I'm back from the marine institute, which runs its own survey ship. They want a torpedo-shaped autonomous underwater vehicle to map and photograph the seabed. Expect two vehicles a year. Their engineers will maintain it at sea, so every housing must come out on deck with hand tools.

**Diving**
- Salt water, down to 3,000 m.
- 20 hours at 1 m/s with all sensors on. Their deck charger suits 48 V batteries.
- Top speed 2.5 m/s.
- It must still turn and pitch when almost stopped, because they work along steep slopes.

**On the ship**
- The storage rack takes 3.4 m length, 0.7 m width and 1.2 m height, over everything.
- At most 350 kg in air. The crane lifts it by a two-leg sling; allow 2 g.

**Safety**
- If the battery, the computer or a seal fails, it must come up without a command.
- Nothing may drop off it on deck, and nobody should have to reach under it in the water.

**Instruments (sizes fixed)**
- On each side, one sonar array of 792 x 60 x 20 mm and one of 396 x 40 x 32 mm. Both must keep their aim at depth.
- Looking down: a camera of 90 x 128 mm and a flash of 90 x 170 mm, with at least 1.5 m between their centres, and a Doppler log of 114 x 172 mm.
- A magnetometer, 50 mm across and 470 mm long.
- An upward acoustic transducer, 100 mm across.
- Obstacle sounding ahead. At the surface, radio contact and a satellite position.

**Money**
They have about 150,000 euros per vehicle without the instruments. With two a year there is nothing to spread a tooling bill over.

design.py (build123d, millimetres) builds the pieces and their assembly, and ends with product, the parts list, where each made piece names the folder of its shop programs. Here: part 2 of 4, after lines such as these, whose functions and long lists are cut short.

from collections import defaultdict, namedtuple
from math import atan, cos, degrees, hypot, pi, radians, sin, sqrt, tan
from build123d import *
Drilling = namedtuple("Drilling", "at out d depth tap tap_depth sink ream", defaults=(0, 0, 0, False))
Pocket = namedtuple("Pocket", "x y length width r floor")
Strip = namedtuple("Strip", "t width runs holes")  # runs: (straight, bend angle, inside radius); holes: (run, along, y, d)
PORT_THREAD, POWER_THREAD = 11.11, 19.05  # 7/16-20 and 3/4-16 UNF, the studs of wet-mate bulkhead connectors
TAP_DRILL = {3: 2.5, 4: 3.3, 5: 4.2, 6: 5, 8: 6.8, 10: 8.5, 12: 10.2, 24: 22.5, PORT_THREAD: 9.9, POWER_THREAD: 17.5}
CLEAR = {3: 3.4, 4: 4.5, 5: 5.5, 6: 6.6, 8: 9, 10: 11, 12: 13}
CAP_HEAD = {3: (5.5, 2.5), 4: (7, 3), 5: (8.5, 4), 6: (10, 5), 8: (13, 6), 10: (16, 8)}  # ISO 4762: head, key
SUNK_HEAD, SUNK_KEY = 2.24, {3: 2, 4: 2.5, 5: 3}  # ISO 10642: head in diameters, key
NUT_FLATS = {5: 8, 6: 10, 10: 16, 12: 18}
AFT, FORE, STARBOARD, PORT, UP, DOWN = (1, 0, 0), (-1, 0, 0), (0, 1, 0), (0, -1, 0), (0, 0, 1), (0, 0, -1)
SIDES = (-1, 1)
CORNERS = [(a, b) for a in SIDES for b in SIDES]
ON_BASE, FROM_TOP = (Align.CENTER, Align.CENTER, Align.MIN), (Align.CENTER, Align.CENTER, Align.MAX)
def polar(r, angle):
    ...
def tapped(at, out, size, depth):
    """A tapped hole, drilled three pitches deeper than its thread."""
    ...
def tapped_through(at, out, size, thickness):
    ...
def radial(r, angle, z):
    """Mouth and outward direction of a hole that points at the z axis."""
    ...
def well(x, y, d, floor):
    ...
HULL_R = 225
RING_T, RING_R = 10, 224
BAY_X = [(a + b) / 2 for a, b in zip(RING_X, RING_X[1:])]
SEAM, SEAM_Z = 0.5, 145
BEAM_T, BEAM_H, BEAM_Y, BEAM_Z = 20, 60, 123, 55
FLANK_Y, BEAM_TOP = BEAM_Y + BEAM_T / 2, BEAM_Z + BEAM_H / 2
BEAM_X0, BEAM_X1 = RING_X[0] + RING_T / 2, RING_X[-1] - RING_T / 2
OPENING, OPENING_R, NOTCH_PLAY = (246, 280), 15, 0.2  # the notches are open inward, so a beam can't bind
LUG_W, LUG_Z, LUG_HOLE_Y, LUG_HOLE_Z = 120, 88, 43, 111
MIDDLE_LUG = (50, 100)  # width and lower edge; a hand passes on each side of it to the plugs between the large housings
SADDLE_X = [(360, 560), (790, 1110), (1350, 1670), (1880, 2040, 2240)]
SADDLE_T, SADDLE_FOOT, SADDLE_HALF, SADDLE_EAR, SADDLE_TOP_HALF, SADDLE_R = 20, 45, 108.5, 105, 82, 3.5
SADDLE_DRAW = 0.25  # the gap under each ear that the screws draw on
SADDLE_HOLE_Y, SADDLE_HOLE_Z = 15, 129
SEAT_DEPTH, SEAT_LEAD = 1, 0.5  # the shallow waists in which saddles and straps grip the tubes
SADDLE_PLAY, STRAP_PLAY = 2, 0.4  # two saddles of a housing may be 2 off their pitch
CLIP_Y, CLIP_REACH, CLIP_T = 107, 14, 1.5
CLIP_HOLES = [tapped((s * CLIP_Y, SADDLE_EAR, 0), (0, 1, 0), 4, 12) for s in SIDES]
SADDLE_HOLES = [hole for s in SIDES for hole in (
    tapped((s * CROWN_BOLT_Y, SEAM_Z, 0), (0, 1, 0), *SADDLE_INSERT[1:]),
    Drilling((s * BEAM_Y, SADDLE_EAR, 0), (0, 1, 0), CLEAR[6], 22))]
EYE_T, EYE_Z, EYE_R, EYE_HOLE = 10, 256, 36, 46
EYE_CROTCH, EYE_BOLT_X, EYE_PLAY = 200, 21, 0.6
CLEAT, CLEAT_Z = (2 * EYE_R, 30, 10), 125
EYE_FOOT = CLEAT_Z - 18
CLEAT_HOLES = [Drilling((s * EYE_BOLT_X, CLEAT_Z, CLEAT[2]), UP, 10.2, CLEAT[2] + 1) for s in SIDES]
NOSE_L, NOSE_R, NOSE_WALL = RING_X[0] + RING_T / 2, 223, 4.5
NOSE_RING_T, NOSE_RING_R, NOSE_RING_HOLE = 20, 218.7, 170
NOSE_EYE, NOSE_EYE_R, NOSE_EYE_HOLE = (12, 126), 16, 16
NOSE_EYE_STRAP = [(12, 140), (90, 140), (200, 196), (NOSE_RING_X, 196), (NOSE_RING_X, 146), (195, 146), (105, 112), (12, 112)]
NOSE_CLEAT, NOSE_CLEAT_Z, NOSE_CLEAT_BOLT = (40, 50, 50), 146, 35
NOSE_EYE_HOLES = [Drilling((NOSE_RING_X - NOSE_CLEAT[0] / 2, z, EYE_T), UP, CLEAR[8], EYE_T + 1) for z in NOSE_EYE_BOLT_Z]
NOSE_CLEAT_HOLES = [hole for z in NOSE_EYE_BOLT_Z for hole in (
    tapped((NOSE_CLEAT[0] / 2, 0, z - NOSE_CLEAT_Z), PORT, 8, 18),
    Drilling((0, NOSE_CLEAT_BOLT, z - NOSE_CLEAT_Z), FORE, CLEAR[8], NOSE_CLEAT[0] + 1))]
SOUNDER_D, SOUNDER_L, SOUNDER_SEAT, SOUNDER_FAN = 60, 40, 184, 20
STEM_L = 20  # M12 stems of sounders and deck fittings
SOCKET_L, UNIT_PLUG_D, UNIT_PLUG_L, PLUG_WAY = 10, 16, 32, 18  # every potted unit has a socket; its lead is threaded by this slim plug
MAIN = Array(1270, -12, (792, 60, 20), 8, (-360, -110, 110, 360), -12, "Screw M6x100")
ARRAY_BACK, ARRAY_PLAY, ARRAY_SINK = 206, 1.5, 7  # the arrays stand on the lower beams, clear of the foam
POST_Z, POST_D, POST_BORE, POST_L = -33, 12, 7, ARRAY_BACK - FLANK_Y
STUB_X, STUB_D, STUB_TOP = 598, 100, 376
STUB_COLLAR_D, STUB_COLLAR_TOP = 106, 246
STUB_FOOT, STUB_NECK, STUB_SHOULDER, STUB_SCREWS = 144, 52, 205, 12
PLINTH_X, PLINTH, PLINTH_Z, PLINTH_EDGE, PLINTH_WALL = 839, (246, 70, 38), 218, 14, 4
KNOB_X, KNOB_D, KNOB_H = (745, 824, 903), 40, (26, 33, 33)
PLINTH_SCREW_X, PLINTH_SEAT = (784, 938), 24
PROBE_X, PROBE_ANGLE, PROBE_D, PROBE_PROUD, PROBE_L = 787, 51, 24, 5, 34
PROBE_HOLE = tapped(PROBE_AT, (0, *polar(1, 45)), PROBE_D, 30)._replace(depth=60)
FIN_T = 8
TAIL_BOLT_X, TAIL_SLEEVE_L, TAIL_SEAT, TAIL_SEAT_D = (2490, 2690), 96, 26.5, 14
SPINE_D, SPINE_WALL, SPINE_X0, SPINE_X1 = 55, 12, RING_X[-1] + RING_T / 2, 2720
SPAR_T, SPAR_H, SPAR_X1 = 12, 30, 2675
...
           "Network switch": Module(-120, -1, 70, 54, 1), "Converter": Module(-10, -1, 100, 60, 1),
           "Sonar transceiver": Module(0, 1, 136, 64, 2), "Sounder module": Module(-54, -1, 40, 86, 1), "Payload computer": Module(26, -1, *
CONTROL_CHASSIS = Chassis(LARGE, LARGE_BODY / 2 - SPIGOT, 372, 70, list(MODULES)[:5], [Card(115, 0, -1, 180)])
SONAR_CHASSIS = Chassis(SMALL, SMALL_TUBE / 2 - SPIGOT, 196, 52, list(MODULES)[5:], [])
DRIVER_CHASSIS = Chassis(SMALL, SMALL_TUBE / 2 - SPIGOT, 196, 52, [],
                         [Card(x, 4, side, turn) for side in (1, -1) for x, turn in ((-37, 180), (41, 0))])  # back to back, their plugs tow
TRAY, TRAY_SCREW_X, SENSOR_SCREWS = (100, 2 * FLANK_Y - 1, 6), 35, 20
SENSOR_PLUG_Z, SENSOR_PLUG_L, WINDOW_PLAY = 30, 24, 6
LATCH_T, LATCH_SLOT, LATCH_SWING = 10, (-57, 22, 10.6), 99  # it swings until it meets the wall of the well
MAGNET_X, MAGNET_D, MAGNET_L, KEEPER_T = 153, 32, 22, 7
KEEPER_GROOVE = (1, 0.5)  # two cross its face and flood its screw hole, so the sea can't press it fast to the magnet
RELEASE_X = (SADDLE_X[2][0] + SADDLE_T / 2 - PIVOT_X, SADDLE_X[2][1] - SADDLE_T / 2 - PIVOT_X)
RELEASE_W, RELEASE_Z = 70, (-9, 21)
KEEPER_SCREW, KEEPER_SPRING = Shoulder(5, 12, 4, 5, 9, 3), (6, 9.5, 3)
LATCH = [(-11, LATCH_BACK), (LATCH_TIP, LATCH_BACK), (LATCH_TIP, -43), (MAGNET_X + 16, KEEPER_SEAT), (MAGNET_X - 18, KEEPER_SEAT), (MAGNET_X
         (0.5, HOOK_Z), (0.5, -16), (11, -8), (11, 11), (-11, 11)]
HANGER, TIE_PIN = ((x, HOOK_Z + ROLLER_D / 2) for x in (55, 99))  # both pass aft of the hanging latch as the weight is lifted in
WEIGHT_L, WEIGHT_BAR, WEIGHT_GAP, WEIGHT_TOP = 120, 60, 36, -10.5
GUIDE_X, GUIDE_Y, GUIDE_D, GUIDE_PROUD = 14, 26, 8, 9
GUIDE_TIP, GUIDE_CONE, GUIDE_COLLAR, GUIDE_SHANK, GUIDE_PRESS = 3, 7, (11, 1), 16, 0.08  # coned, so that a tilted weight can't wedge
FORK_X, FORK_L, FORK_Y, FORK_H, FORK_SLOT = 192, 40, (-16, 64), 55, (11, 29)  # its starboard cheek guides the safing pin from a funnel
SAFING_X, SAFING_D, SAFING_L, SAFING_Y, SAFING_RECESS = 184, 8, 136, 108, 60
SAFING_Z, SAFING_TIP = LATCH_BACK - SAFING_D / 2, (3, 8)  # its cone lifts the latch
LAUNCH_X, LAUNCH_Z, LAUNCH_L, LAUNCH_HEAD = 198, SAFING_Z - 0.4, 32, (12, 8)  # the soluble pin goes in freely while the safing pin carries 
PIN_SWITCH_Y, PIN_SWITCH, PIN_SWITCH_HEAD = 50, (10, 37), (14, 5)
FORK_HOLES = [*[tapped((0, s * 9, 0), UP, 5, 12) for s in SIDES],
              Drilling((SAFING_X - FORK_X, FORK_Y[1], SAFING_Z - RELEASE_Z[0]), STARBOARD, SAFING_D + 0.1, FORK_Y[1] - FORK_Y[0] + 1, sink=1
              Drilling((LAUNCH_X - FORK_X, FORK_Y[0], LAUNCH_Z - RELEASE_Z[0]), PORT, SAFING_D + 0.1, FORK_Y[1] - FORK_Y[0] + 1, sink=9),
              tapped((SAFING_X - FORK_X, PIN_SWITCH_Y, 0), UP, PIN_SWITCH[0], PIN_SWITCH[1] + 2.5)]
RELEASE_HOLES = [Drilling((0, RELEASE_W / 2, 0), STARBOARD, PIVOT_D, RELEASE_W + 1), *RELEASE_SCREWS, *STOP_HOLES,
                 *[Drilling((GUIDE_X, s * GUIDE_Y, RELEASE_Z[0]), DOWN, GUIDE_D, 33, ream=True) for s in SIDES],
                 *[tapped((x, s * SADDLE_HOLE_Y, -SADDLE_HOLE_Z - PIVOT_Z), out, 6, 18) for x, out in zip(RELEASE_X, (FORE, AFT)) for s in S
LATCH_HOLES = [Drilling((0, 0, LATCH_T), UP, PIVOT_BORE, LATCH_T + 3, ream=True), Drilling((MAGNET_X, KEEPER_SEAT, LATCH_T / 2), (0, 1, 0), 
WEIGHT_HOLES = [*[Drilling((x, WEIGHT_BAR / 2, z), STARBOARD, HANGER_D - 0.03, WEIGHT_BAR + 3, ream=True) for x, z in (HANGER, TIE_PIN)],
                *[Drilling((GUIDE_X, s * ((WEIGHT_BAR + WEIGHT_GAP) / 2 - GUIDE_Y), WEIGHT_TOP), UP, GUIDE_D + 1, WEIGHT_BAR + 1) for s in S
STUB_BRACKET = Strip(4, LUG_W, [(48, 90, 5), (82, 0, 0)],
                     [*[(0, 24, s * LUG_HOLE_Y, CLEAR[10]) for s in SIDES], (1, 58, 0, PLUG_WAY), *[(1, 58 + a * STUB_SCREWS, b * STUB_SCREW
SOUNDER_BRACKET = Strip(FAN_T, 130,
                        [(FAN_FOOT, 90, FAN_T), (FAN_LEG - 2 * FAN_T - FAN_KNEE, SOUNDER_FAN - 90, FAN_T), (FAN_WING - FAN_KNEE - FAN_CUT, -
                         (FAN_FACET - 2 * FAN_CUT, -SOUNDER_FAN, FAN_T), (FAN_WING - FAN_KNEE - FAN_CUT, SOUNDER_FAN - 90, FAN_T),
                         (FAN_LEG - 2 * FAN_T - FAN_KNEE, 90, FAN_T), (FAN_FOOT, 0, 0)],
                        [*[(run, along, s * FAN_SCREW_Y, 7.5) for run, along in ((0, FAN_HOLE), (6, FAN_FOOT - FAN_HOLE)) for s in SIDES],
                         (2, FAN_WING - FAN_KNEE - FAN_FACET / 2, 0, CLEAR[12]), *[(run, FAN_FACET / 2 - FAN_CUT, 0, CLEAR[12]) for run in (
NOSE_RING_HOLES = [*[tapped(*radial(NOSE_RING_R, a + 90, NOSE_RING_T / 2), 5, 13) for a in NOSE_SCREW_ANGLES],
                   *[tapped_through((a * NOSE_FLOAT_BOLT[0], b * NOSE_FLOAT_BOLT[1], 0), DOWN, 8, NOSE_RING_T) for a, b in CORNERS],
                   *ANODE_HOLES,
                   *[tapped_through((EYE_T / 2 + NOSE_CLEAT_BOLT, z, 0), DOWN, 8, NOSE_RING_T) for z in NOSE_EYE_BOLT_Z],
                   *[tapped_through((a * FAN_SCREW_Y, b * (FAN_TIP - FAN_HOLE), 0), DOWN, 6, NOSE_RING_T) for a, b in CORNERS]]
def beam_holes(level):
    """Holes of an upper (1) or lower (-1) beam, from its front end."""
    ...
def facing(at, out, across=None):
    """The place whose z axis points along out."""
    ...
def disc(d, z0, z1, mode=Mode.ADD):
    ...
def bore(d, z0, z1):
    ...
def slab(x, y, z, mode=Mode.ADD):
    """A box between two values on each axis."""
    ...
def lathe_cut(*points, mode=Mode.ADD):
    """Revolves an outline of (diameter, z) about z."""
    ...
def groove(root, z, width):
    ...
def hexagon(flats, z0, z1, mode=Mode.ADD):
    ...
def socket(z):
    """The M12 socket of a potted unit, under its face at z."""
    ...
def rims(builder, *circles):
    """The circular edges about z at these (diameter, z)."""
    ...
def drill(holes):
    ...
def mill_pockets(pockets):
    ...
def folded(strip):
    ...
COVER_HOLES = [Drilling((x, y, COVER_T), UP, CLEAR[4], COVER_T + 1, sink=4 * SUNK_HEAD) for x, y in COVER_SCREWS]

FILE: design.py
def make_plug_cover():
    """x runs from the pod's axis toward the hull. The end at the pod is open, so the water reaches the anode."""
    with BuildPart() as piece:
        with BuildSketch():
            with Locations((sum(COVER_X) / 2, 0)):
                RectangleRounded(COVER_X[1] - COVER_X[0], COVER_W, 5)
        extrude(amount=COVER_T)
        for wall, mode in ((COVER_WALL, Mode.ADD), (0, Mode.SUBTRACT)):
            with BuildPart(mode=mode) as swell:
                half = FIN_PLUG_NOTCH[0] / 2 + wall
                slab((COVER_X[0], FIN_PLUG_NOTCH[1] + wall), (-half, half), (0, COVER_ROOM + wall))
                fillet(swell.edges().group_by(Axis.Z)[-1].sort_by(Axis.X)[1:], COVER_ROOM + wall - 4)
        drill(COVER_HOLES)
    return piece.part


CAP_CABLE = [(2654, 0, CAP_Z), (2718, 0, 445)]  # the aerial's lead enters along the fin's edge


def make_fin_cap():
    """The radome on the upper fin. It floods through the slot for the fin's tongue, and vents at its top."""
    with BuildPart() as piece:
        for rows, mode in ((CAP_ROWS, Mode.ADD), (CAP_ROOM, Mode.SUBTRACT)):
            for z, front, back, half in rows:
                with BuildSketch(Plane.XY.offset(z)):
                    with Locations(((front + back) / 2, 0)):
                        Ellipse((back - front) / 2, half)
            loft(mode=mode)
        with BuildSketch(Plane.XZ):
            Polygon(*UPPER_FIN[1:5], align=None)
            offset(amount=0.5, kind=Kind.INTERSECTION)
        extrude(amount=FIN_T / 2 + PRINT_PLAY, both=True, mode=Mode.SUBTRACT)
        with Locations(facing(CAP_CABLE[0], Vector(CAP_CABLE[1]) - Vector(CAP_CABLE[0]))):
            bore(8, -10, 105)
        with BuildSketch(Plane.XZ):  # the lead's plug goes up a keyhole, and the lead slides forward through this slit
            Polygon(*[(x, z) for x, _, z in CAP_CABLE[::-1]], *UPPER_FIN[4:2:-1], align=None)
        extrude(amount=3.5, both=True, mode=Mode.SUBTRACT)
        with Locations(((CAP_BOLTS[0][0] + CAP_BOLTS[1][0]) / 2, 0)):
            bore(PLUG_WAY, CAP_Z, CAP_ROOM[1][0])
        with Locations((AERIAL_X, 0, 0)):
            bore(AERIAL_D + 2 * PRINT_PLAY, CAP_ROOM[-1][0] - 5, AERIAL_TOP)
        with Locations((CAP_VENT_X, 0, 0)):
            bore(AIR_VENT, CAP_ROOM[-1][0] - 5, AERIAL_TOP)
        with Locations(*[facing((x, 0, z), (0, s, 0)) for x, z in CAP_BOLTS for s in SIDES]):
            bore(CLEAR[5], 0, CAP_SEAT)
            bore(15, CAP_SEAT, 40)
    return piece.part


def make_deck_plinth():
    length, width, height = PLINTH
    with BuildPart() as piece:
        with BuildSketch():
            SlotOverall(length, width)
        extrude(amount=height)
        fillet(piece.edges().group_by(Axis.Z)[-1], PLINTH_EDGE)
        offset(amount=-PLINTH_WALL, openings=piece.faces().sort_by(Axis.Z)[0])
        with Locations(*[(x - PLINTH_X, 0) for x in PLINTH_SCREW_X]):
            disc(16, 0, height - 2)
            bore(CLEAR[5], 0, height)
            bore(10, PLINTH_SEAT, height)
        with Locations(*[(x - PLINTH_X, 0) for x in KNOB_X]):
            bore(CLEAR[12], 0, height)
        with Locations((sum(KNOB_X[1:]) / 2 - PLINTH_X, 0)):
            bore(AIR_VENT, 0, height)
    return piece.part


# ---------------------------------------------------------------- frame
def frame_ring(notched):
    lug_w, lug_z = MIDDLE_LUG if notched else (LUG_W, LUG_Z)
    with BuildPart() as piece:
        with BuildSketch(mode=Mode.PRIVATE) as opening:
            Rectangle(*OPENING)
            with Locations((0, lug_z)):
                Rectangle(lug_w, HULL_R, align=(Align.CENTER, Align.MIN), mode=Mode.SUBTRACT)
            fillet(opening.vertices().filter_by(lambda v: abs(v.X) > LUG_W), OPENING_R)
            fillet(opening.vertices().filter_by(lambda v: abs(v.X) < LUG_W / 2 + 1), 5)
            Rectangle(2 * (FLANK_Y + NOTCH_PLAY), 2 * (BEAM_TOP + NOTCH_PLAY))
        with BuildSketch():
            Circle(RING_R)
            add(opening.sketch, mode=Mode.SUBTRACT)
            with Locations((0, EYE_CROTCH)):  # the eye's notch and its cleats' window
                Rectangle(EYE_T + 2 * NOTCH_PLAY, HULL_R, align=(Align.CENTER, Align.MIN), mode=Mode.SUBTRACT)
            with Locations((0, CLEAT_Z - NOTCH_PLAY)):
                Rectangle(EYE_T + 2 * (CLEAT[2] + NOTCH_PLAY), CLEAT[1] + 2 * NOTCH_PLAY, mode=Mode.SUBTRACT)
            if notched:
                with Locations(*[(s * HULL_R, MAIN.z) for s in SIDES]):
                    Rectangle(2 * (HULL_R - ARRAY_BACK + 1), MAIN.size[1] + 2 * ARRAY_PLAY, mode=Mode.SUBTRACT)
            else:
                with Locations(*[(s * LUG_HOLE_Y, LUG_HOLE_Z) for s in SIDES]):
                    Circle(CLEAR[10] / 2, mode=Mode.SUBTRACT)
        extrude(amount=RING_T)
    return piece.part


def make_frame_ring():
    return frame_ring(False)


def make_middle_ring():
    return frame_ring(True)


def make_nose_ring():
    with BuildPart() as piece:
        with BuildSketch():
            Circle(NOSE_RING_R)
            Circle(NOSE_RING_HOLE / 2, mode=Mode.SUBTRACT)
        extrude(amount=NOSE_RING_T)
        drill(NOSE_RING_HOLES)
    return piece.part


def make_tail_ring():
    with BuildPart() as piece:
        with BuildSketch():
            Circle(RING_R)
            with Locations(*TAIL_WAYS):
                Circle(TAIL_CABLE_D / 2, mode=Mode.SUBTRACT)
            with Locations(*[(a * 66, b * 152) for a, b in CORNERS]):  # lightening holes
                Circle(43, mode=Mode.SUBTRACT)
        extrude(amount=RING_T)
        drill(TRIM_HOLES)
    return piece.part


def beam(level):
    with BuildPart() as piece:
        Box(BEAM_X1 - BEAM_X0, BEAM_T, BEAM_H, align=(Align.MIN, Align.CENTER, Align.CENTER))
        drill(beam_holes(level))
    return piece.part


def make_upper_beam():
    return beam(1)


def make_lower_beam():
    return beam(-1)


def make_tail_spine():
    with BuildPart() as piece:
        disc(SPINE_D, 0, SPINE_X1 - SPINE_X0)
        bore(SPINE_D - 2 * SPINE_WALL, 0, SPINE_X1 - SPINE_X0)
        with Locations(*[facing(hole.at, hole.out) for hole in SPINE_HOLES]):
            bore(TAIL_SEAT_D, 0, 2)
        drill(SPINE_HOLES)
    return piece.part


def make_fin_spar():
    with BuildPart() as piece:
        Box(SPAR_X1 - SPINE_X0, SPAR_H, SPAR_T, align=(Align.MIN, Align.CENTER, Align.CENTER))
        drill(SPAR_HOLES)
    return piece.part


def make_lifting_eye():
    """Straddles a ring in a notch. Two cleats pass through the ring and tie its legs, so no thread carries the lift."""
    with BuildPart() as piece:
        with BuildSketch():
            with Locations((0, EYE_Z)):
                Circle(EYE_R)
                Rectangle(2 * EYE_R, EYE_Z - EYE_FOOT, align=(Align.CENTER, Align.MAX))
                Circle(EYE_HOLE / 2, mode=Mode.SUBTRACT)
            SlotCenterToCenter(2 * EYE_CROTCH, RING_T + 2 * EYE_PLAY, rotation=90, mode=Mode.SUBTRACT)
        extrude(amount=EYE_T)
        drill(CLEAT_HOLES)
    return piece.part


def make_eye_cleat():
    with BuildPart() as piece:
        with Locations((0, CLEAT_Z)):
            Box(*CLEAT, align=ON_BASE)
        drill(CLEAT_HOLES)
    return piece.part


def make_array_post():
    with BuildPart() as piece:
        disc(POST_D, 0, POST_L)
        bore(POST_BORE, 0, POST_L)
    return piece.part


def make_key_arm():
    with BuildPart() as piece:
        Box(*KEY_ARM, align=(Align.MAX, Align.CENTER, Align.CENTER))
        drill(KEY_ARM_HOLES)
    return piece.part


def make_nose_cleat():
    with BuildPart() as piece:
        Box(*NOSE_CLEAT, align=Align.MIN)
        drill(NOSE_CLEAT_HOLES)
    return piece.part


def make_nose_eye():
    with BuildPart() as piece:
        with BuildSketch():
            Polygon(*NOSE_EYE_STRAP[::-1], align=None)
            with Locations(NOSE_EYE):
                Circle(NOSE_EYE_R)
                Circle(NOSE_EYE_HOLE / 2, mode=Mode.SUBTRACT)
        extrude(amount=EYE_T)
        drill(NOSE_EYE_HOLES)
    return piece.part


def saddle(can):
    """Half of a housing's clamp. It bridges two beams, and carries a top or bottom block."""
    ear = BEAM_TOP + SADDLE_DRAW
    half = [(SADDLE_HALF, SADDLE_FOOT), (SADDLE_HALF, ear), (FLANK_Y - SEAM, ear), (FLANK_Y - SEAM, SADDLE_EAR), (SADDLE_TOP_HALF, SADDLE_EAR), (SADDLE_TOP_HALF, SEAM_Z)]
    with BuildPart() as piece:
        with BuildSketch() as plate:
            Polygon(*half, *[(-y, z) for y, z in half[::-1]], align=None)
            fillet(plate.vertices(), SADDLE_R)
            Circle(can.outside / 2 - SEAT_DEPTH, mode=Mode.SUBTRACT)
            with Locations(*[(s * SADDLE_HOLE_Y, SADDLE_HOLE_Z) for s in SIDES]):
                Circle(CLEAR[6] / 2, mode=Mode.SUBTRACT)
        extrude(amount=SADDLE_T / 2, both=True)
        drill(SADDLE_HOLES + CLIP_HOLES)
    return piece.part


def make_large_saddle():
    return saddle(LARGE)


def make_small_saddle():
    return saddle(SMALL)


def make_sensor_tray():
    with BuildPart() as piece:
        with BuildSketch():
            RectangleRounded(*TRAY[:2], 5)
            with GridLocations(2 * TRAY_SCREW_X, 2 * BEAM_Y, 2, 2):
                Circle(CLEAR[6] / 2, mode=Mode.SUBTRACT)
            with GridLocations(2 * SENSOR_SCREWS, 2 * SENSOR_SCREWS, 2, 2):
                Circle(3, mode=Mode.SUBTRACT)
            with GridLocations(0, 170, 1, 2):
                SlotOverall(60, 30, mode=Mode.SUBTRACT)
        extrude(amount=TRAY[2])
    return piece.part


def make_sounder_bracket():
    return folded(SOUNDER_BRACKET)


def make_stub_bracket():
    return folded(STUB_BRACKET)


# ---------------------------------------------------------------- housings
def screw_circle(can, angles=CAP_SCREW_ANGLES):
    return [polar((can.outside + can.bore) / 4, a) for a in angles]


def seal_root(can):
    return can.bore - 2 * GROOVE[1]


def tube_holes(can, length):
    """A small tube takes a cap at each end; a large one takes a cap at z = 0 and is locked to the coupling at its other end."""
    holes = [tapped((x, y, 0), DOWN, can.screw, 3 * can.screw) for x, y in screw_circle(can)]
    if can is LARGE:
        return holes + [tapped_through(*radial(can.outside / 2, a, length - LOCK_Z), 6, (can.outside - can.bore) / 2) for a in LOCK_ANGLES]
    return holes + [tapped((x, y, length), UP, can.screw, 3 * can.screw) for x, y in screw_circle(can)]


def tube_seats(length):
    """Where the saddles grip a tube."""
    large, small = ((b - a) / 2 for a, b in SADDLE_X[1::-1])
    return {LARGE_TUBE: [LARGE_BODY / 2 - large], SMALL_TUBE: [length / 2 - small, length / 2 + small], JUNCTION_TUBE: [length / 2]}[length]


def waist(d, middle, width):
    wall = [(d - 2 * SEAT_DEPTH, width / 2), (d - 2 * SEAT_LEAD, width / 2), (d + 2 * SEAT_LEAD, width / 2 + 2 * SEAT_LEAD)]
    lathe_cut(*[(across, middle + s * half) for s in SIDES for across, half in wall[::-s]], mode=Mode.SUBTRACT)


def relieved_mouth(d, z, inward, relief):
    """(diameter, z) from a tube's end to its sealing bore."""
    wide = d + 2 * relief.step
    return [(wide + 1, z), (wide, z + inward), (wide, z + inward * relief.length), (d, z + inward * (relief.length + relief.lead))]


def pilot(d, z, inward, relief):
    """The step of a spigot that fills a relieved mouth."""
    wide, end = d + 2 * relief.step - PILOT_PLAY, z + inward * (relief.length - PILOT_PLAY)
    lathe_cut((0, z), (wide, z), (wide, end - inward / 2), (wide - 1, end), (0, end))


def housing_tube(can, length):
    mouth = can.bore + 2 * BORE_LEAD[0]
    far = relieved_mouth(can.bore, length, -1, LOCK_RELIEF) if can is LARGE else [(mouth, length), (can.bore, length - BORE_LEAD[1])]
    with BuildPart() as piece:
        lathe_cut((mouth, 0), (can.outside, 0), (can.outside, length), *far, (can.bore, BORE_LEAD[1]))
        for z in tube_seats(length):
            waist(can.outside, z, SADDLE_T + SADDLE_PLAY)
        drill(tube_holes(can, length))
    return piece.part


def make_large_tube():
    return housing_tube(LARGE, LARGE_TUBE)


def make_small_tube():
    return housing_tube(SMALL, SMALL_TUBE)


def make_junction_tube():
    return housing_tube(SMALL, JUNCTION_TUBE)


def anode_hole(name):
    can, _ = CAPS[name]
    return tapped((*(BATTERY_ANODE[::-1] if name == "Battery cap" else can.anode), can.flange), UP, 6, BUTTON_STUD + 2)


def bond_faces(can):
    _, d, t = BOND_WASHER[can.screw]
    return [well(x, y, d + 0.5, can.flange - t) for x, y in screw_circle(can, BOND_ANGLES)]


def cap_holes(name):
    can, power = CAPS[name]
    places = [(z, y) for y, z in BATTERY_PORTS.values()] if name == "Battery cap" else [(0, can.middle), *[(a * can.ports, b * can.ports) for a, b in CORNERS]]
    ports = dict.fromkeys(places, PORT_THREAD) | ({power: POWER_THREAD} if power else {})
    holes = [*[Drilling((*at, can.flange), UP, TAP_DRILL[size], can.flange + SPIGOT + 1, size, 16) for at, size in ports.items()],
             *[Drilling((x, y, can.flange), UP, CLEAR[can.screw], can.flange + 1) for x, y in screw_circle(can)],
             *[tapped_through((x, y, can.flange), UP, can.screw + 1, can.flange) for x, y in screw_circle(can, JACK_ANGLES)],
             *[tapped((0, s * can.studs, -SPIGOT), DOWN, 6, 14) for s in SIDES], anode_hole(name)]
    if name == "Driver cap":
        holes += [tapped((BRANCH_SCREW_Z, s * BRANCH_SCREW_Y, -SPIGOT), DOWN, 4, 10) for s in SIDES]
    if can is LARGE:  # a hoist's eyebolt goes in on top, and the key pin below
        holes += [tapped(*radial(can.outside / 2, 0, can.flange / 2), 8, 15), Drilling(*radial(can.outside / 2, 180, can.flange / 2), KEY_PIN[0] + 0.4, 8, sink=10)]
    return holes


def cap_blank(can):
    with BuildPart() as piece:
        disc(can.outside, 0, can.flange)
        disc(can.bore - SPIGOT_PLAY, -SPIGOT, 0)
        chamfer(rims(piece, (can.outside, can.flange), (can.bore - SPIGOT_PLAY, -SPIGOT)), 1)
        for z in SPIGOT_GROOVES:
            groove(seal_root(can), -z - GROOVE[0], GROOVE[0])
    return piece.part


def make_end_cap(name):
    with BuildPart() as piece:
        add(cap_blank(CAPS[name][0]))
        drill(cap_holes(name))
        mill_pockets(bond_faces(CAPS[name][0]))
    return piece.part


def make_coupling():
    """Joins two large tubes, clocks them by the holes for their set screws, and stiffens them against buckling."""
    land, end = COUPLING_LAND / 2, COUPLING_LAND / 2 + COUPLING_SPIGOT
    with BuildPart() as piece:
        disc(LARGE.outside, 0, land)
        disc(LARGE.bore - SPIGOT_PLAY, land, end)
        pilot(LARGE.bore, land, 1, LOCK_RELIEF)
        bore(COUPLING_BORE, 0, end)
        chamfer(rims(piece, (LARGE.bore - SPIGOT_PLAY, end), (COUPLING_BORE, end)), 1)
        for z in COUPLING_GROOVES:
            groove(seal_root(LARGE), land + z, GROOVE[0])
        mirror(about=Plane.XY)
        drill(LOCK_HOLES)
    return piece.part


def make_battery_plate():
    with BuildPart() as piece:
        with BuildSketch():
            Circle(PLATE_D / 2)
            Circle(PACK_WAY / 2, mode=Mode.SUBTRACT)
        extrude(amount=PLATE_T)
        drill(PLATE_HOLES)
    return piece.part


def module_feet(module):
    return module.feet or [(a * (module.length / 2 - PILLAR_INSET), b * (module.width / 2 - PILLAR_INSET)) for a, b in CORNERS]


def deck_level(side, height):
    return DECK_Z + SHEET / 2 + side * (SHEET / 2 + height)


def on_deck(x, side):
    """The place of a board on its standoffs, from the middle of the housing."""
    return Pos(x, 0, deck_level(side, PILLAR)) * Rot(90 - 90 * side, 0, 0)


def card_place(card):
    return on_deck(card.x, card.side) * Pos(0, card.y) * Rot(0, 0, card.turn)


def standoffs(spec):
    """(x, y, side of the deck), from the middle of the housing."""
    return [*[(MODULES[name].x + x, MODULES[name].side * y, MODULES[name].side) for name in spec.modules for x, y in module_feet(MODULES[name])],
            *[(card.x + x, card.side * card.y + y, card.side) for card in spec.boards for x, y in BOARD_HOLES]]


def flange_holes(spec):
    """(y, diameter), level with the housing's axis."""
    return [(0, BUSH_D), *[(s * spec.can.studs, CLEAR[6]) for s in SIDES]]


def chassis(spec):
    """A deck with a lip down each side, a flange that is screwed to one cap, and two ears that rest on the pins of the other; z from the deck's underside."""
    front, back = 2 * SHEET - spec.room, spec.length - spec.room
    lip = Strip(SHEET, spec.length - LIP_START, [(spec.half, -90, SHEET), (DECK_LIP - 2 * SHEET, 0, 0)], [])
    flange = Strip(SHEET, 2 * (spec.half - SHEET), [(back - front, 90, SHEET), (DECK_FLANGE - 2 * SHEET, 0, 0)],
                   [(1, -DECK_Z - 2 * SHEET, y, d) for y, d in flange_holes(spec)])
    ear = Strip(SHEET, EAR_W, [(EAR_RUN, 90, SHEET), flange.runs[1]], [(1, -DECK_Z - 2 * SHEET, 0, CLEAR[6])])
    with BuildPart() as piece:
        add(Pos(back, 0, 0) * Rot(0, 0, 180) * folded(flange))
        for s in SIDES:
            add(Pos(back - lip.width / 2, 0, 0) * Rot(0, 0, s * 90) * folded(lip))
            add(Pos(back, s * spec.can.studs, 0) * folded(ear))
        with Locations(*[(x, y) for x, y, _ in standoffs(spec)]):
            bore(STANDOFF_D, 0, SHEET)
    return piece.part


def make_control_chassis():
    return chassis(CONTROL_CHASSIS)


def make_sonar_chassis():
    return chassis(SONAR_CHASSIS)


def make_driver_chassis():
    return chassis(DRIVER_CHASSIS)


def make_board():
    with BuildPart() as piece:
        with BuildSketch():
            Rectangle(*BOARD[:2])
            with Locations(*BOARD_HOLES):
                Circle(1.6, mode=Mode.SUBTRACT)
        extrude(amount=BOARD[2])
    return piece.part

# ---------------------------------------------------------------- thrusters
def make_pod_dome():
    with BuildPart() as piece:
        with BuildSketch(Plane.XZ):
            with BuildLine():
                nose = CenterArc((0, 0), POD_R, -90, 90)
                Polyline(nose @ 1, (POD_R, HEAD_Z), (0, HEAD_Z), nose @ 0)
            make_face()
        revolve(axis=Axis.Z)
        bore(OIL_ROOM, DOME_ROOM_Z, HEAD_Z)
        lathe_cut(*[(d, SPRING_Z) for d in SPRING_WELL], *[(d, HEAD_Z) for d in SPRING_WELL[::-1]], mode=Mode.SUBTRACT)
        bore(PISTON_STEM.d + STEM_PLAY, -POD_R, HEAD_Z)
        bore(PISTON_STEM.head + 1, -POD_R, STEM_STOP_Z)
        chamfer(rims(piece, (OIL_ROOM, HEAD_Z)), 0.5)
        with PolarLocations(DOME_VENT_R, DOME_VENTS):
            bore(DOME_VENT, -POD_R, SPRING_Z)
        with PolarLocations(DOME_SCREW_R, 3, POD_SCREW_ANGLES[0]):
            bore(CLEAR[3], DOME_SCREW_Z, HEAD_Z)
            bore(DOME_SCREW_WELL, -POD_R, DOME_SCREW_Z)
            slab((0, POD_R), (-DOME_SCREW_WELL / 2, DOME_SCREW_WELL / 2), (-POD_R, DOME_SCREW_Z), Mode.SUBTRACT)
    return piece.part


def make_piston():
    with BuildPart() as piece:
        disc(PISTON_D, 0, PISTON_L)
        fillet(rims(piece, (PISTON_D, PISTON_L)), PISTON_EDGE)
        chamfer(rims(piece, (PISTON_D, 0)), 0.5)
        bore(SPRING_WELL[1], 0, PISTON_RECESS)
        drill([PISTON_HOLE])
    return piece.part


def make_compensator_spring():
    with BuildPart() as piece:
        disc(SPRING_D, 0, SPRING_L)
        bore(SPRING_D - 2 * SPRING_WIRE, 0, SPRING_L)
    return piece.part


def make_pod_head():
    _, _, seat, width = FRONT_BEARING
    with BuildPart() as piece:
        disc(POD_D, HEAD_Z, TUBE_Z)
        disc(HEAD_SPIGOT - FIT, TUBE_Z, HEAD_END)
        pilot(HEAD_SPIGOT, TUBE_Z, 1, POD_RELIEF)
        groove(HEAD_SPIGOT - 2 * POD_GROOVE[1], HEAD_GROOVE_Z, POD_GROOVE[0])
        bore(DIAPHRAGM_D + 1, HEAD_Z, HEAD_Z + DIAPHRAGM_SEAT)
        bore(OIL_ROOM, HEAD_Z, OIL_ROOM_Z)
        bore(ENCODER_D, HEAD_Z, HEAD_END)
        bore(seat, HEAD_END - width - WAVE_WASHER[2], HEAD_END)  # this bearing floats on its wave washer
        chamfer(rims(piece, (HEAD_SPIGOT - FIT, HEAD_END), (seat, HEAD_END), (OIL_ROOM, HEAD_Z + DIAPHRAGM_SEAT)), 0.5)
        with Locations(facing(HEAD_PORT.at, HEAD_PORT.out)):
            bore(POD_PORT_FACE, 0, 5)
        drill([HEAD_PORT, PENCIL_HOLE, *HEAD_HOLES])
    return piece.part


def make_pod_tube():
    with BuildPart() as piece:
        lathe_cut((POD_D, TUBE_Z), (POD_D, CONE_Z), *relieved_mouth(MOTOR_BORE, CONE_Z, -1, POD_RELIEF),
                  (MOTOR_BORE, STATOR_Z[0]), (HEAD_SPIGOT, STATOR_Z[0]), *relieved_mouth(HEAD_SPIGOT, TUBE_Z, 1, POD_RELIEF)[::-1])
        waist(POD_D, STRAP_Z, STRAP_W + STRAP_PLAY)
        drill(POD_TUBE_HOLES)
    return piece.part


def make_pod_cone():
    with BuildPart() as piece:
        lathe_cut((0, CONE_Z), (POD_D, CONE_Z), (POD_D, TAPER_Z), (POD_END_D, POD_END), (0, POD_END))
        disc(MOTOR_BORE - FIT, THRUST_Z, CONE_Z)
        pilot(MOTOR_BORE, CONE_Z, -1, POD_RELIEF)
        groove(MOTOR_BORE - 2 * POD_GROOVE[1], CONE_GROOVE_Z, POD_GROOVE[0])
        for d, z in ((THRUST_BEARING[2], THRUST_END), (SEAL_ROOM, SEAT_Z), (SEAT_D, SEAT_END), (WALL_BORE, POD_END)):
            bore(d, THRUST_Z, z)
        mouth = SEAT_D + 2 * CUP_LEAD * tan(radians(CUP_LEAD_ANGLE))
        lathe_cut((0, SEAT_Z), (mouth, SEAT_Z), (SEAT_D, SEAT_Z + CUP_LEAD), (0, SEAT_Z + CUP_LEAD), mode=Mode.SUBTRACT)
        bore(WET_BEARING[2] + SLIP, WET_Z, POD_END)
        bore(BORE_CLIP[0], WET_END, WET_END + BORE_CLIP[1])
        chamfer(rims(piece, (MOTOR_BORE - FIT, THRUST_Z), (THRUST_BEARING[2], THRUST_Z), (WET_BEARING[2] + SLIP, POD_END)), 0.5)
        drill(CONE_HOLES)
    return piece.part


def make_bearing_retainer():
    """Holds the thrust bearings' outer rings against their shoulder, and takes the thrust ahead."""
    with BuildPart() as piece:
        add(make_ring(*RETAINER))
        drill(RETAINER_HOLES)
    return piece.part


SHAFT_END_HOLE = tapped((0, 0, SHAFT_Z[1]), UP, 5, 12)._replace(sink=6)
SHAFT_PIN_HOLE = Drilling(*radial(SHAFT_D / 2, 0, DRIVE_PIN_Z), DRIVE_PIN[0] - 2 * PRESS, SHAFT_D + 2, ream=True)


def make_shaft():
    with BuildPart() as piece:
        disc(FRONT_BEARING[0] + PRESS, SHAFT_Z[0], HEAD_END)
        disc(ROTOR_SEAT - FIT, HEAD_END, ROTOR_Z[1])
        disc(SHAFT_COLLAR, ROTOR_Z[1], THRUST_Z)
        disc(SHAFT_D + PRESS, THRUST_Z, THRUST_END)
        disc(SHAFT_D - SLIP, THRUST_END, SHAFT_Z[1])
        chamfer(rims(piece, (FRONT_BEARING[0] + PRESS, SHAFT_Z[0]), (ROTOR_SEAT - FIT, HEAD_END), (SHAFT_D - SLIP, SHAFT_Z[1])), 0.5)
        groove(SHAFT_CLIP[0], THRUST_END, SHAFT_CLIP[1])
        bore(ENCODER_MAGNET[0] + 0.1, SHAFT_Z[0], SHAFT_Z[0] + ENCODER_MAGNET[1])
        drill([SHAFT_END_HOLE, SHAFT_PIN_HOLE])
    return piece.part


def make_right_propeller():
    middle = sum(HUB_Z) / 2
    with BuildPart() as piece:
        with BuildPart(mode=Mode.PRIVATE) as blade:
            for r, chord, thickness in BLADE:
                slope = degrees(atan(PROP_PITCH / (2 * pi * r)))
                with BuildSketch(Plane((r, 0, middle), (0, *polar(1, slope)), (1, 0, 0))):
                    with BuildLine():
                        for s in SIDES:  # face and back are alike, since it thrusts both ways
                            Spline(*[(s * u * chord, s * v * thickness) for u, v in BLADE_SECTION], tangents=((0, s), (0, -s)), tangent_scalars=(0.6, 0.6))
                    make_face()
            loft()
        lathe_cut((0, HUB_Z[0]), *zip(HUB_D, HUB_Z), (0, HUB_Z[1]))
        with PolarLocations(0, 3, 60):
            add(blade.part)
        bore(HUB_BORE, *HUB_Z)
        chamfer(rims(piece, *[(HUB_BORE, z) for z in HUB_Z]), 0.5)
        with Locations((0, 0, DRIVE_PIN_Z + DRIVE_PIN[0] / 2 + HUB_PLAY)):
            Box(DRIVE_PIN[1] + 1, DRIVE_PIN[0] + 0.6, 10, align=FROM_TOP, mode=Mode.SUBTRACT)
    return piece.part


def make_left_propeller():
    with BuildPart() as piece:
        mirror(make_right_propeller(), about=Plane.XZ)
    return piece.part


def make_spinner():
    with BuildPart() as piece:
        with BuildSketch(Plane.XZ):
            with BuildLine():
                flow = TangentArc((HUB_D[1] / 2, HUB_Z[1]), (SPINNER_TIP / 2, SPINNER_END), tangent=((HUB_D[1] - HUB_D[0]) / 2, HUB_Z[1] - HUB_Z[0]))
                Polyline(flow @ 1, (0, SPINNER_END), (0, HUB_Z[1]), flow @ 0)
            make_face()
        revolve(axis=Axis.Z)
        disc(SHAFT_D - FIT, HUB_Z[1] - SPINNER_SPIGOT, HUB_Z[1])
        chamfer(rims(piece, (SHAFT_D - FIT, HUB_Z[1] - SPINNER_SPIGOT)), 0.5)
        bore(CLEAR[5], HUB_Z[0], SPINNER_END)
        bore(SPINNER_WELL, SPINNER_SEAT, SPINNER_END)
    return piece.part


def make_pod_strap():
    return folded(POD_STRAP)


# ---------------------------------------------------------------- ballast release
def make_release_body():
    front, back, width = LATCH_SLOT
    with BuildPart() as piece:
        slab(RELEASE_X, (-RELEASE_W / 2, RELEASE_W / 2), RELEASE_Z)
        mill_pockets([Pocket((front + back) / 2, 0, back - front, width, width / 2, RELEASE_Z[0])])
        drill(RELEASE_HOLES)
    return piece.part


def make_latch():
    """The hook bears aft of the pivot, so the weight opens it when the magnet lets go, and rolls off over the sunk keeper."""
    with BuildPart() as piece:
        with BuildSketch() as outline:
            Polygon(*LATCH, align=None)
            fillet(outline.vertices(), 2)
        extrude(amount=LATCH_T)
        drill(LATCH_HOLES)
    return piece.part


def make_latch_fork():
    """Takes the latch's tip, the two pins under it, and the switch that senses the safing pin; z from its top."""
    with BuildPart() as piece:
        slab((-FORK_L / 2, FORK_L / 2), FORK_Y, (-FORK_H, 0))
        with Locations((0, 0, -FORK_H)):
            Box(FORK_L, *FORK_SLOT, align=ON_BASE, mode=Mode.SUBTRACT)
        drill(FORK_HOLES)
    return piece.part


def make_guide_pin():
    (collar, t), shank = GUIDE_COLLAR, GUIDE_D + GUIDE_PRESS
    with BuildPart() as piece:
        lathe_cut((0, -GUIDE_PROUD), (GUIDE_TIP, -GUIDE_PROUD), (GUIDE_D, GUIDE_CONE - GUIDE_PROUD), (GUIDE_D, 0), (0, 0))
        disc(collar, -t, 0)
        disc(shank, 0, GUIDE_SHANK)
        chamfer(rims(piece, (shank, GUIDE_SHANK)), 0.5)
    return piece.part


def make_keeper():
    with BuildPart() as piece:
        disc(MAGNET_D, 0, KEEPER_T)
        chamfer(rims(piece, (MAGNET_D, KEEPER_T)), 0.5)
        bore(KEEPER_SCREW.thread, 0, KEEPER_T)
        with Locations((0, 0, KEEPER_T)):
            for angle in (0, 90):
                Box(MAGNET_D + 2, *KEEPER_GROOVE, rotation=(0, 0, angle), align=FROM_TOP, mode=Mode.SUBTRACT)
    return piece.part


def make_weight_half():
    with BuildPart() as piece:
        with Locations((HANGER[0], 0, WEIGHT_TOP)):
            Box(WEIGHT_L, WEIGHT_BAR, WEIGHT_BAR, align=FROM_TOP)
        drill(WEIGHT_HOLES)
    return piece.part


# ---------------------------------------------------------------- standard parts
def make_cap_screw(size, length):
    head, key = CAP_HEAD[size]
    with BuildPart() as piece:
        disc(size, -length, 0)
        disc(head, 0, size)
        hexagon(key, 0.45 * size, size, Mode.SUBTRACT)
    return piece.part


def make_sunk_screw(size, length):
    with BuildPart() as piece:
        lathe_cut((0, 0), (SUNK_HEAD * size, 0), (size, (1 - SUNK_HEAD) * size / 2), (size, -length), (0, -length))
        hexagon(SUNK_KEY[size], -0.44 * size, 0, Mode.SUBTRACT)
    return piece.part


def make_shoulder_screw(screw):
    """z from the end of its shoulder."""
    top = screw.length + screw.head_t
    with BuildPart() as piece:
        disc(screw.thread, -screw.thread_l, 0)
        disc(screw.d, 0, screw.length)
        disc(screw.head, screw.length, top)
        hexagon(SUNK_KEY[screw.thread], top - 0.6 * screw.head_t, top, Mode.SUBTRACT)
    return piece.part


def make_set_screw(size, length):
    with BuildPart() as piece:
        disc(size, -length, 0)
        hexagon(size / 2, -size / 2, 0, Mode.SUBTRACT)
    return piece.part


def make_rod(size, length):
    with BuildPart() as piece:
        disc(size, -length, 0)
    return piece.part


def make_nut(size, height, insert=0):
    with BuildPart() as piece:
        hexagon(NUT_FLATS[size], 0, height)
        if insert:
            disc(0.9 * NUT_FLATS[size], height, height + insert)
        bore(size, 0, height + insert)
    return piece.part


def make_pin(d, length):
    with BuildPart() as piece:
        disc(d, 0, length)
        chamfer(piece.edges().filter_by(GeomType.CIRCLE), d / 15)
    return piece.part


def make_grooved_pin(d, length):
    with BuildPart() as piece:
        add(make_pin(d, length))
        with PolarLocations(d / 2, 3):
            slab((-0.3, 0.12), (-0.3, 0.3), (length / 2, length - 1))
    return piece.part


def make_ring(inside, outside, height):
    with BuildPart() as piece:
        disc(outside, 0, height)
        bore(inside, 0, height)
    return piece.part


def make_shim(d, thickness):
    with BuildPart() as piece:
        disc(d, 0, thickness)
    return piece.part


def make_bearing_ring(bearing, outer):
    inside, split, outside, width = bearing
    with BuildPart() as piece:
        add(make_ring(split, outside, width) if outer else make_ring(inside, split, width))
        chamfer(rims(piece, *[(outside if outer else inside, z) for z in (0, width)]), 0.3)
    return piece.part


def make_o_ring(inside, cord):
    with BuildPart() as piece:
        Torus((inside + cord) / 2, cord / 2)
    return piece.part


def make_circlip(inside, outside, thickness):
    with BuildPart() as piece:
        add(make_ring(inside, outside, thickness))
        slab((0, outside), (-inside / 8, inside / 8), (0, thickness), Mode.SUBTRACT)
    return piece.part


# ---------------------------------------------------------------- bought units
def make_stator():
    with BuildPart() as piece:
        disc(MOTOR_BORE - FIT, *STATOR_Z)
        chamfer(piece.edges().filter_by(GeomType.CIRCLE), 0.4)
        disc(MOTOR_BORE - 6, STATOR_Z[0] - WINDING, STATOR_Z[1] + WINDING)
        bore(ROTOR_D + 1.2, TUBE_Z, CONE_Z)
        fillet(rims(piece, (MOTOR_BORE - 6, STATOR_Z[0] - WINDING), (MOTOR_BORE - 6, STATOR_Z[1] + WINDING)), 3)
    return piece.part


def make_encoder():
    with BuildPart() as piece:
        disc(ENCODER_D + 6, -3, 0)
        disc(ENCODER_D - 0.1, 0, SHAFT_Z[0] - OIL_ROOM_Z - 1.5)
    return piece.part


def make_seal_head():
    """Collar, spring and carbon face of the shaft seal."""
    length = SEAT_Z - THRUST_END - 1
    with BuildPart() as piece:
        lathe_cut((SHAFT_D - SEAL_GRIP, 0), (22, 0), (22, 6), (19, 6), (19, length - 12), (22, length - 12), (22, length - 3), (18, length - 3), (18, length), (SHAFT_D - SEAL_GRIP, length))
    return piece.part


def make_diaphragm():
    """It lies on the piston's crown and skirt, and the oil presses its fold forward against the dome's bore."""
    t, crown_z, skirt, wall = DIAPHRAGM_T, PISTON_Z + PISTON_L, PISTON_D / 2, OIL_ROOM / 2
    with BuildPart() as piece:
        with BuildSketch(Plane.XZ):
            with Locations((0, DIAPHRAGM_FOLD_Z)):
                for more, mode in ((t, Mode.ADD), (0, Mode.SUBTRACT)):
                    RectangleRounded(2 * (skirt + more), 2 * (crown_z + more - DIAPHRAGM_FOLD_Z), PISTON_EDGE + more, mode=mode)
                Rectangle(wall, wall, align=Align.MIN, mode=Mode.INTERSECT)
            with BuildLine():
                outer, inner = (CenterArc(((skirt + wall) / 2, DIAPHRAGM_FOLD_Z), (wall - skirt) / 2 - less, 180, 180) for less in (0, t))
                for end in (0, 1):
                    Line(outer @ end, inner @ end)
            make_face()
            with Locations((wall - t, DIAPHRAGM_FOLD_Z)):
                Rectangle(t, HEAD_Z - DIAPHRAGM_FOLD_Z, align=Align.MIN)
            with Locations((wall - t, HEAD_Z - 0.15)):
                Rectangle(DIAPHRAGM_D / 2 - wall + t, DIAPHRAGM_SEAT + 0.3, align=Align.MIN)
        revolve(axis=Axis.Z)
    return piece.part


def make_strap_liner():
    wrap = STRAP_WRAP - 3
    with BuildPart() as piece:
        with BuildSketch(Plane.XZ.rotated((0, 0, -wrap))):
            with Locations((POD_R - SEAT_DEPTH + LINER_T / 2, 0)):
                Rectangle(LINER_T, STRAP_W)
        revolve(axis=Axis.Z, revolution_arc=2 * wrap)
    return piece.part


def port_stud(height=7):
    disc(PORT_THREAD, -STUD_L, 0)
    hexagon(19, 0, height)


def make_straight_connector():
    with BuildPart() as piece:
        port_stud()
        lathe_cut((0, 7), (15, 7), (15, 11), (20, 11), (20, 30), (15, 32), (15, 40), (10, PLUG_L), (0, PLUG_L))
    return piece.part


def make_elbow_connector():
    with BuildPart() as piece:
        port_stud()
        disc(18, 7, ELBOW_Z + 10)
        with Locations(facing((0, 0, ELBOW_Z), AFT)):
            disc(14, 0, ELBOW_REACH)
    return piece.part


def make_power_connector():
    with BuildPart() as piece:
        disc(POWER_THREAD, -STUD_L, 0)
        hexagon(27, 0, 8)
        disc(26, 8, POWER_Z + 11)
        with Locations(facing((0, 0, POWER_Z), AFT)):
            disc(POWER_CABLE + 4, 0, POWER_REACH)
    return piece.part


def make_unit_plug():
    with BuildPart() as piece:
        lathe_cut((0, 0), (UNIT_PLUG_D, 0), (UNIT_PLUG_D, UNIT_PLUG_L - 8), (10, UNIT_PLUG_L), (0, UNIT_PLUG_L))
        bore(12, 0, SOCKET_L + 1)
    return piece.part


def make_cap_anode():
    flats, height = BUTTON
    with BuildPart() as piece:
        hexagon(flats, 0, height)
        disc(6, -BUTTON_STUD, 0)
    return piece.part


def make_pod_anode():
    d, length = PENCIL
    with BuildPart() as piece:
        disc(d, 0, length)
        disc(5, -PENCIL_STUD, 0)
        hexagon(4, length - 4, length, Mode.SUBTRACT)
    return piece.part


def make_safing_pin():
    """z from its shoulder. The balls at its tip draw in when its ring is pulled."""
    with BuildPart() as piece:
        lathe_cut((0, -SAFING_L), (SAFING_TIP[0], -SAFING_L), (SAFING_D, SAFING_TIP[1] - SAFING_L), (SAFING_D, 0), (16, 0), (16, 16), (0, 16))
        with Locations((0, 0, 30)):
            Torus(20, 2.5, rotation=(90, 0, 0))
    return piece.part


def make_launch_pin():
    with BuildPart() as piece:
        disc(SAFING_D, -LAUNCH_L, 0)
        disc(LAUNCH_HEAD[0], 0, LAUNCH_HEAD[1])
        chamfer(rims(piece, (SAFING_D, -LAUNCH_L)), 1)
    return piece.part


def make_pin_switch():
    with BuildPart() as piece:
        disc(PIN_SWITCH[0], -PIN_SWITCH[1], 0)
        hexagon(PIN_SWITCH_HEAD[0], 0, PIN_SWITCH_HEAD[1])
    return piece.part


def make_port_plug(height):
    """A blanking plug; with a cap on top, a vacuum port or relief valve."""
    with BuildPart() as piece:
        port_stud(6)
        disc(16, 6, height)
    return piece.part


def make_compensator():
    with BuildPart() as piece:
        port_stud()
        disc(62, 7, 36)
        for z in range(12, 31, 6):
            groove(54, z, 2)
    return piece.part


def make_battery_block():
    """A wide and a narrow layer of cells in holders, with the protection board at the wide end. The sites that stay empty are the highest."""
    sites = [(CELL_PITCH * (i + j / 2), CELL_PITCH * j * sin(pi / 3)) for j in range(-5, 6) for i in range(-5, 6) if j or abs(i) not in (0, 3)]
    (wide, narrow), step = PACK_D, CELL_L + 22
    with BuildPart() as piece:
        for d, z0, z1 in ((wide, 0, 18), (wide, step - 10, step), (narrow, PACK_L - 8, PACK_L)):
            disc(d, z0, z1)
        for d, count, z0, z1 in zip(PACK_D, PACK_CELLS, (0, step), (step, PACK_L)):
            with BuildSketch(Plane.XY.offset(z0)):
                with Locations(*[site for site in sites if hypot(*site) < (d - CELL_D) / 2][:count]):
                    Circle(CELL_D / 2)
            extrude(amount=z1 - z0)
        bore(PACK_WAY, 0, PACK_L)
        with GridLocations(2 * LARGE.studs, 0, 2, 1):
            bore(ROD_SLEEVE + 0.2, 0, PACK_L)
    return piece.part


def make_switchgear(width, height):
    """A contactor or fuse holder on two feet."""
    with BuildPart() as piece:
        Box(2 * SWITCHGEAR_SCREW_Y + 10, 14, 4, align=ON_BASE)
        Box(40, width, height, align=ON_BASE)
        with GridLocations(2 * SWITCHGEAR_SCREW_Y, 0, 2, 1):
            bore(CLEAR[4], 0, 4)
    return piece.part


def make_branch_fuses():
    """Four fuses under screw caps, with one feed terminal on top; y from its underside."""
    width, height, length = BRANCH
    with BuildPart() as piece:
        for size in (BRANCH, BRANCH_FOOT):
            Box(*size, align=(Align.CENTER, Align.MIN, Align.MIN))
        slab((-10, 10), (0, TOP_PORT - BRANCH_Z + 7), (BRANCH_FEED, BRANCH_FEED + 16))
        with Locations(*[(a * width / 4, (2 + b) * height / 4) for a, b in CORNERS]):
            disc(9, length, length + 4)
        with Locations(*[(s * BRANCH_SCREW_Y, BRANCH_SCREW_Z - BRANCH_Z) for s in SIDES]):
            bore(CLEAR[4], 0, BRANCH_FOOT[2])
    return piece.part


def make_bush(hole, way, wall):
    with BuildPart() as piece:
        disc(1.03 * hole, -wall, 0)
        disc(hole + 4, 0, 1.5)
        bore(way, -wall, 1.5)
    return piece.part


def make_cable_clip(d):
    with BuildPart() as piece:
        with BuildSketch(Plane.XZ):
            with Locations((CLIP_REACH, 0)):
                Rectangle(CLIP_REACH + 5.5, CLIP_T, align=(Align.MAX, Align.MIN))
            with Locations((CLIP_REACH, CLIP_T + d / 2)):
                Circle(d / 2 + CLIP_T)
                Circle(d / 2, mode=Mode.SUBTRACT)
        extrude(amount=6, both=True)
        bore(CLEAR[4], 0, CLIP_T)
    return piece.part


def make_locating_pin():
    with BuildPart() as piece:
        lathe_cut((0, -STUD_L), (6, -STUD_L), (6, LOCATING_PIN - 4), (1, LOCATING_PIN), (0, LOCATING_PIN))
        hexagon(NUT_FLATS[6], 0, 4)
    return piece.part


def make_block(size):
    with BuildPart() as piece:
        Box(*size, align=ON_BASE)
    return piece.part


def make_terminal_block():
    with BuildPart() as piece:
        Box(2 * SMALL.studs + 14, 16, 24, align=ON_BASE)
        with GridLocations(SMALL.studs, 0, 3, 1):
            bore(CLEAR[6], 0, 24)
    return piece.part


def make_module(name):
    """A base board with a keyed header at each end, and mezzanine boards on a stacking connector."""
    module = MODULES[name]
    with BuildPart() as piece:
        for level in range(module.levels):
            with Locations((0, 0, level * LEVEL)):
                Box(module.length - (20 if level else 0), module.width, BOARD[2], align=ON_BASE)
                Box(module.length / 3, module.width / 3, LEVEL if level < module.levels - 1 else 8, align=ON_BASE)
                with GridLocations(module.length / 6, 0.65 * module.width, 3, 2):
                    Box(module.length / 9, module.width / 7, 4, align=ON_BASE)
        with GridLocations(module.length - 8, 0, 2, 1):
            Box(8, module.width - (26 if module.feet else 20), 10, align=ON_BASE)
        with Locations(*module_feet(module)):
            bore(3.2, 0, BOARD[2])
    return piece.part


def sonar_array(array):
    """y points down, and z outward from its back."""
    length, width, depth = array.size
    with BuildPart() as piece:
        with BuildSketch():
            RectangleRounded(length, width, array.corner)
        extrude(amount=depth)
        fillet(piece.edges().group_by(Axis.Z)[-1], array.corner / 3)
        with Locations(*[(x, array.z - POST_Z, depth) for x in array.posts]):
            CounterBoreHole(POST_BORE / 2, CAP_HEAD[6][0] / 2 + 0.5, ARRAY_SINK)
        with Locations((0, array.z - array.lead_z)):
            socket(0)
    return piece.part


def make_stemmed(d, height, edge):
    """A potted unit on an M12 stem, whose end is its socket."""
    with BuildPart() as piece:
        disc(d, 0, height)
        fillet(rims(piece, (d, height)), edge)
        disc(12, -STEM_L, 0)
    return piece.part


def make_acoustic_transducer():
    with BuildPart() as piece:
        disc(STUB_D, STUB_SHOULDER - STUB_FOOT, STUB_TOP - STUB_FOOT)
        fillet(rims(piece, (STUB_D, STUB_TOP - STUB_FOOT)), 42)
        disc(STUB_COLLAR_D, STUB_SHOULDER - STUB_FOOT, STUB_COLLAR_TOP - STUB_FOOT)
        chamfer(rims(piece, (STUB_COLLAR_D, STUB_COLLAR_TOP - STUB_FOOT)), 2)
        disc(STUB_NECK, 0, STUB_SHOULDER - STUB_FOOT)
        socket(0)
        with GridLocations(2 * STUB_SCREWS, 2 * STUB_SCREWS, 2, 2):
            bore(5, 0, 12)
    return piece.part


def keel_sensor(size, beams=0):
    """Hangs by its back from a tray. It has a plug at one side, and a window or slanted transducers in its face."""
    d, length = size
    with BuildPart() as piece:
        disc(d, 0, length)
        if beams:
            lathe_cut((20, length), (d, length), (d, length - (d - 20) / 2 * tan(radians(25))), mode=Mode.SUBTRACT)
            with PolarLocations(d / 3.6, beams, 45):
                with Locations(Pos(0, 0, length - 9) * Rot(0, 25, 0)):
                    disc(36, -12, 0)
        else:
            chamfer(rims(piece, (d, length)), 2)
            lathe_cut((0, length), (d - 16, length), (d - 24, length - 5), (0, length - 5), mode=Mode.SUBTRACT)
        with Locations(facing((0, 0, SENSOR_PLUG_Z), AFT)):
            disc(18, 0, d / 2 + SENSOR_PLUG_L)
        with GridLocations(2 * SENSOR_SCREWS, 2 * SENSOR_SCREWS, 2, 2):
            bore(5, 0, 13)
    return piece.part


def make_probe():
    with BuildPart() as piece:
        disc(PROBE_D, PROBE_PROUD - PROBE_L, PROBE_PROUD)
        fillet(rims(piece, (PROBE_D, PROBE_PROUD)), 5)
        bore(6, 0, PROBE_PROUD)
        socket(PROBE_PROUD - PROBE_L)
        for s in SIDES:  # spanner flats
            slab((s * 9.5, s * PROBE_D), (-PROBE_D, PROBE_D), (0, PROBE_PROUD), Mode.SUBTRACT)
    return piece.part


def make_aerial():
    height = AERIAL_TOP - CAP_ROWS[-1][0]
    with BuildPart() as piece:
        lathe_cut((0, -AERIAL_SUNK), (AERIAL_D, -AERIAL_SUNK), (AERIAL_D, 0), (AERIAL_D + 4, 0), (AERIAL_D + 4, 3), (13, 6), (11, height / 2), (4, height), (0, height))
        socket(-AERIAL_SUNK)
    return piece.part


def make_magnetometer():
    with BuildPart() as piece:
        disc(KEEL_D, 0, KEEL_X[1] - KEEL_X[0])
        fillet(piece.edges().filter_by(GeomType.CIRCLE), 6)
        for z in (KEEL_CAP, KEEL_X[1] - KEEL_X[0] - KEEL_CAP - 1):
            groove(KEEL_D - 2, z, 1)
        socket(0)
    return piece.part


def make_keel_hose():
    with BuildPart() as piece:
        with BuildLine(Plane.XZ) as way:
            Line((0, 0), (-HOSE_GRIP, 0))
            bend = JernArc((-HOSE_GRIP, 0), (-1, 0), HOSE_R, -HOSE_TURN)
            Line(bend @ 1, bend @ 1 + (bend % 1) * HOSE_RISE)
        with BuildSketch(Plane.YZ):
            Circle(HOSE_D / 2)
            Circle(HOSE_BORE / 2, mode=Mode.SUBTRACT)
        sweep(path=way.wire())
    return piece.part


def make_band_clip():
    """x across the fin, y toward it."""
    hole = -KEEL_Z - KEEL_CLIP_R
    with BuildPart() as piece:
        with BuildSketch():
            Circle(KEEL_D / 2 + 1)
            Rectangle(FIN_T + 2, hole + 10, align=(Align.CENTER, Align.MIN))
            Circle(KEEL_D / 2, mode=Mode.SUBTRACT)
            Rectangle(FIN_T, hole + 10, align=(Align.CENTER, Align.MIN), mode=Mode.SUBTRACT)
        extrude(amount=10, both=True)
        with Locations(facing((0, hole, 0), AFT)):
            bore(CLEAR[5], -FIN_T, FIN_T)
    return piece.part


def make_release_magnet():
    with BuildPart() as piece:
        disc(MAGNET_D, -MAGNET_L, 0)
        bore(5, -13, 0)
    return piece.part


# ---------------------------------------------------------------- wiring
Port = namedtuple("Port", "housing end y z", defaults=(0, 0))  # end: -1 front, 1 aft; y, z: which corner of the cap
HOUSINGS = {"sonar": (SONAR_X, SMALL, SMALL_TUBE), "control": (CONTROL_X, LARGE, LARGE_BODY), "battery": (BATTERY_X, LARGE, LARGE_BODY),
            "junction": (JUNCTION_X, SMALL, JUNCTION_TUBE), "driver": (DRIVER_X, SMALL, SMALL_TUBE)}
BUILT_ON = dict.fromkeys(HOUSINGS, -1) | {"driver": 1}  # the cap that carries the works; all leads of battery and drivers leave by it
POWER_PORTS = (Port("battery", -1, 1, 1), Port("driver", 1, 0, 1))
PODS = {name: Rot(roll, 0, 0) * Pos(POD_X, 0, POD_OUT) * Rot(0, 90 + POD_CANT, 0) for name, roll in POD_ROLL.items()}
SOUNDERS = [Pos(NOSE_R, 0, 0) * Rot(0, a - 90, 0) * Pos(0, 0, SOUNDER_SEAT) for a in (SOUNDER_FAN, 0, -SOUNDER_FAN)]
PROBE = Pos(BAY_X[1], 0, 0) * Rot(180, 0, 0) * facing(PROBE_HOLE.at, PROBE_HOLE.out)
KNOB_Z = PLINTH_Z + PLINTH[2]
SENSOR_Z = -BEAM_TOP - TRAY[2]
KEEL_LANE = SENSOR_Z - SENSOR_PLUG_Z
BEND = 3.3  # cable diameters

CLIPS = [(6, -1, -1, (SADDLE_X[0][1], JUNCTION_X)), (6, 1, -1, SADDLE_X[2] + SADDLE_X[3][:2]), (6, -1, 1, (SADDLE_X[1][1], *SADDLE_X[3][1:])),
         (8, 1, 1, SADDLE_X[1][1:]), (10, -1, 1, SADDLE_X[2]), (POWER_CABLE, 1, 1, SADDLE_X[2] + SADDLE_X[3])]  # cable, side, level, saddles


def clipped(d, side, level, *stations):
    """A cable's run through the clips on the saddles' ears."""
    return [(x, side * (CLIP_Y - CLIP_REACH), level * (SADDLE_EAR + CLIP_T + d / 2)) for x in stations]


def point(place, x=0, y=0, z=0):
    return tuple((place * Pos(x, y, z)).position)


def housing_frame(name):
    """x runs from the middle of a housing, away from the cap that it is built on."""
    return Pos(HOUSINGS[name][0], 0, 0) * Rot(0, 0, 90 + 90 * BUILT_ON[name])


def port_point(port, height=0):
    """On a port's axis, so far outside its cap."""
    x, can, length = HOUSINGS[port.housing]
    y, z = (port.y * can.ports, port.z * can.ports) if port.y else (-port.end * can.middle, port.z * TOP_PORT)
    if port[:2] == ("battery", -1):
        y, z = BATTERY_PORTS[port[2:]]
    return Vector(x + port.end * (length / 2 + can.flange + height), y, z)
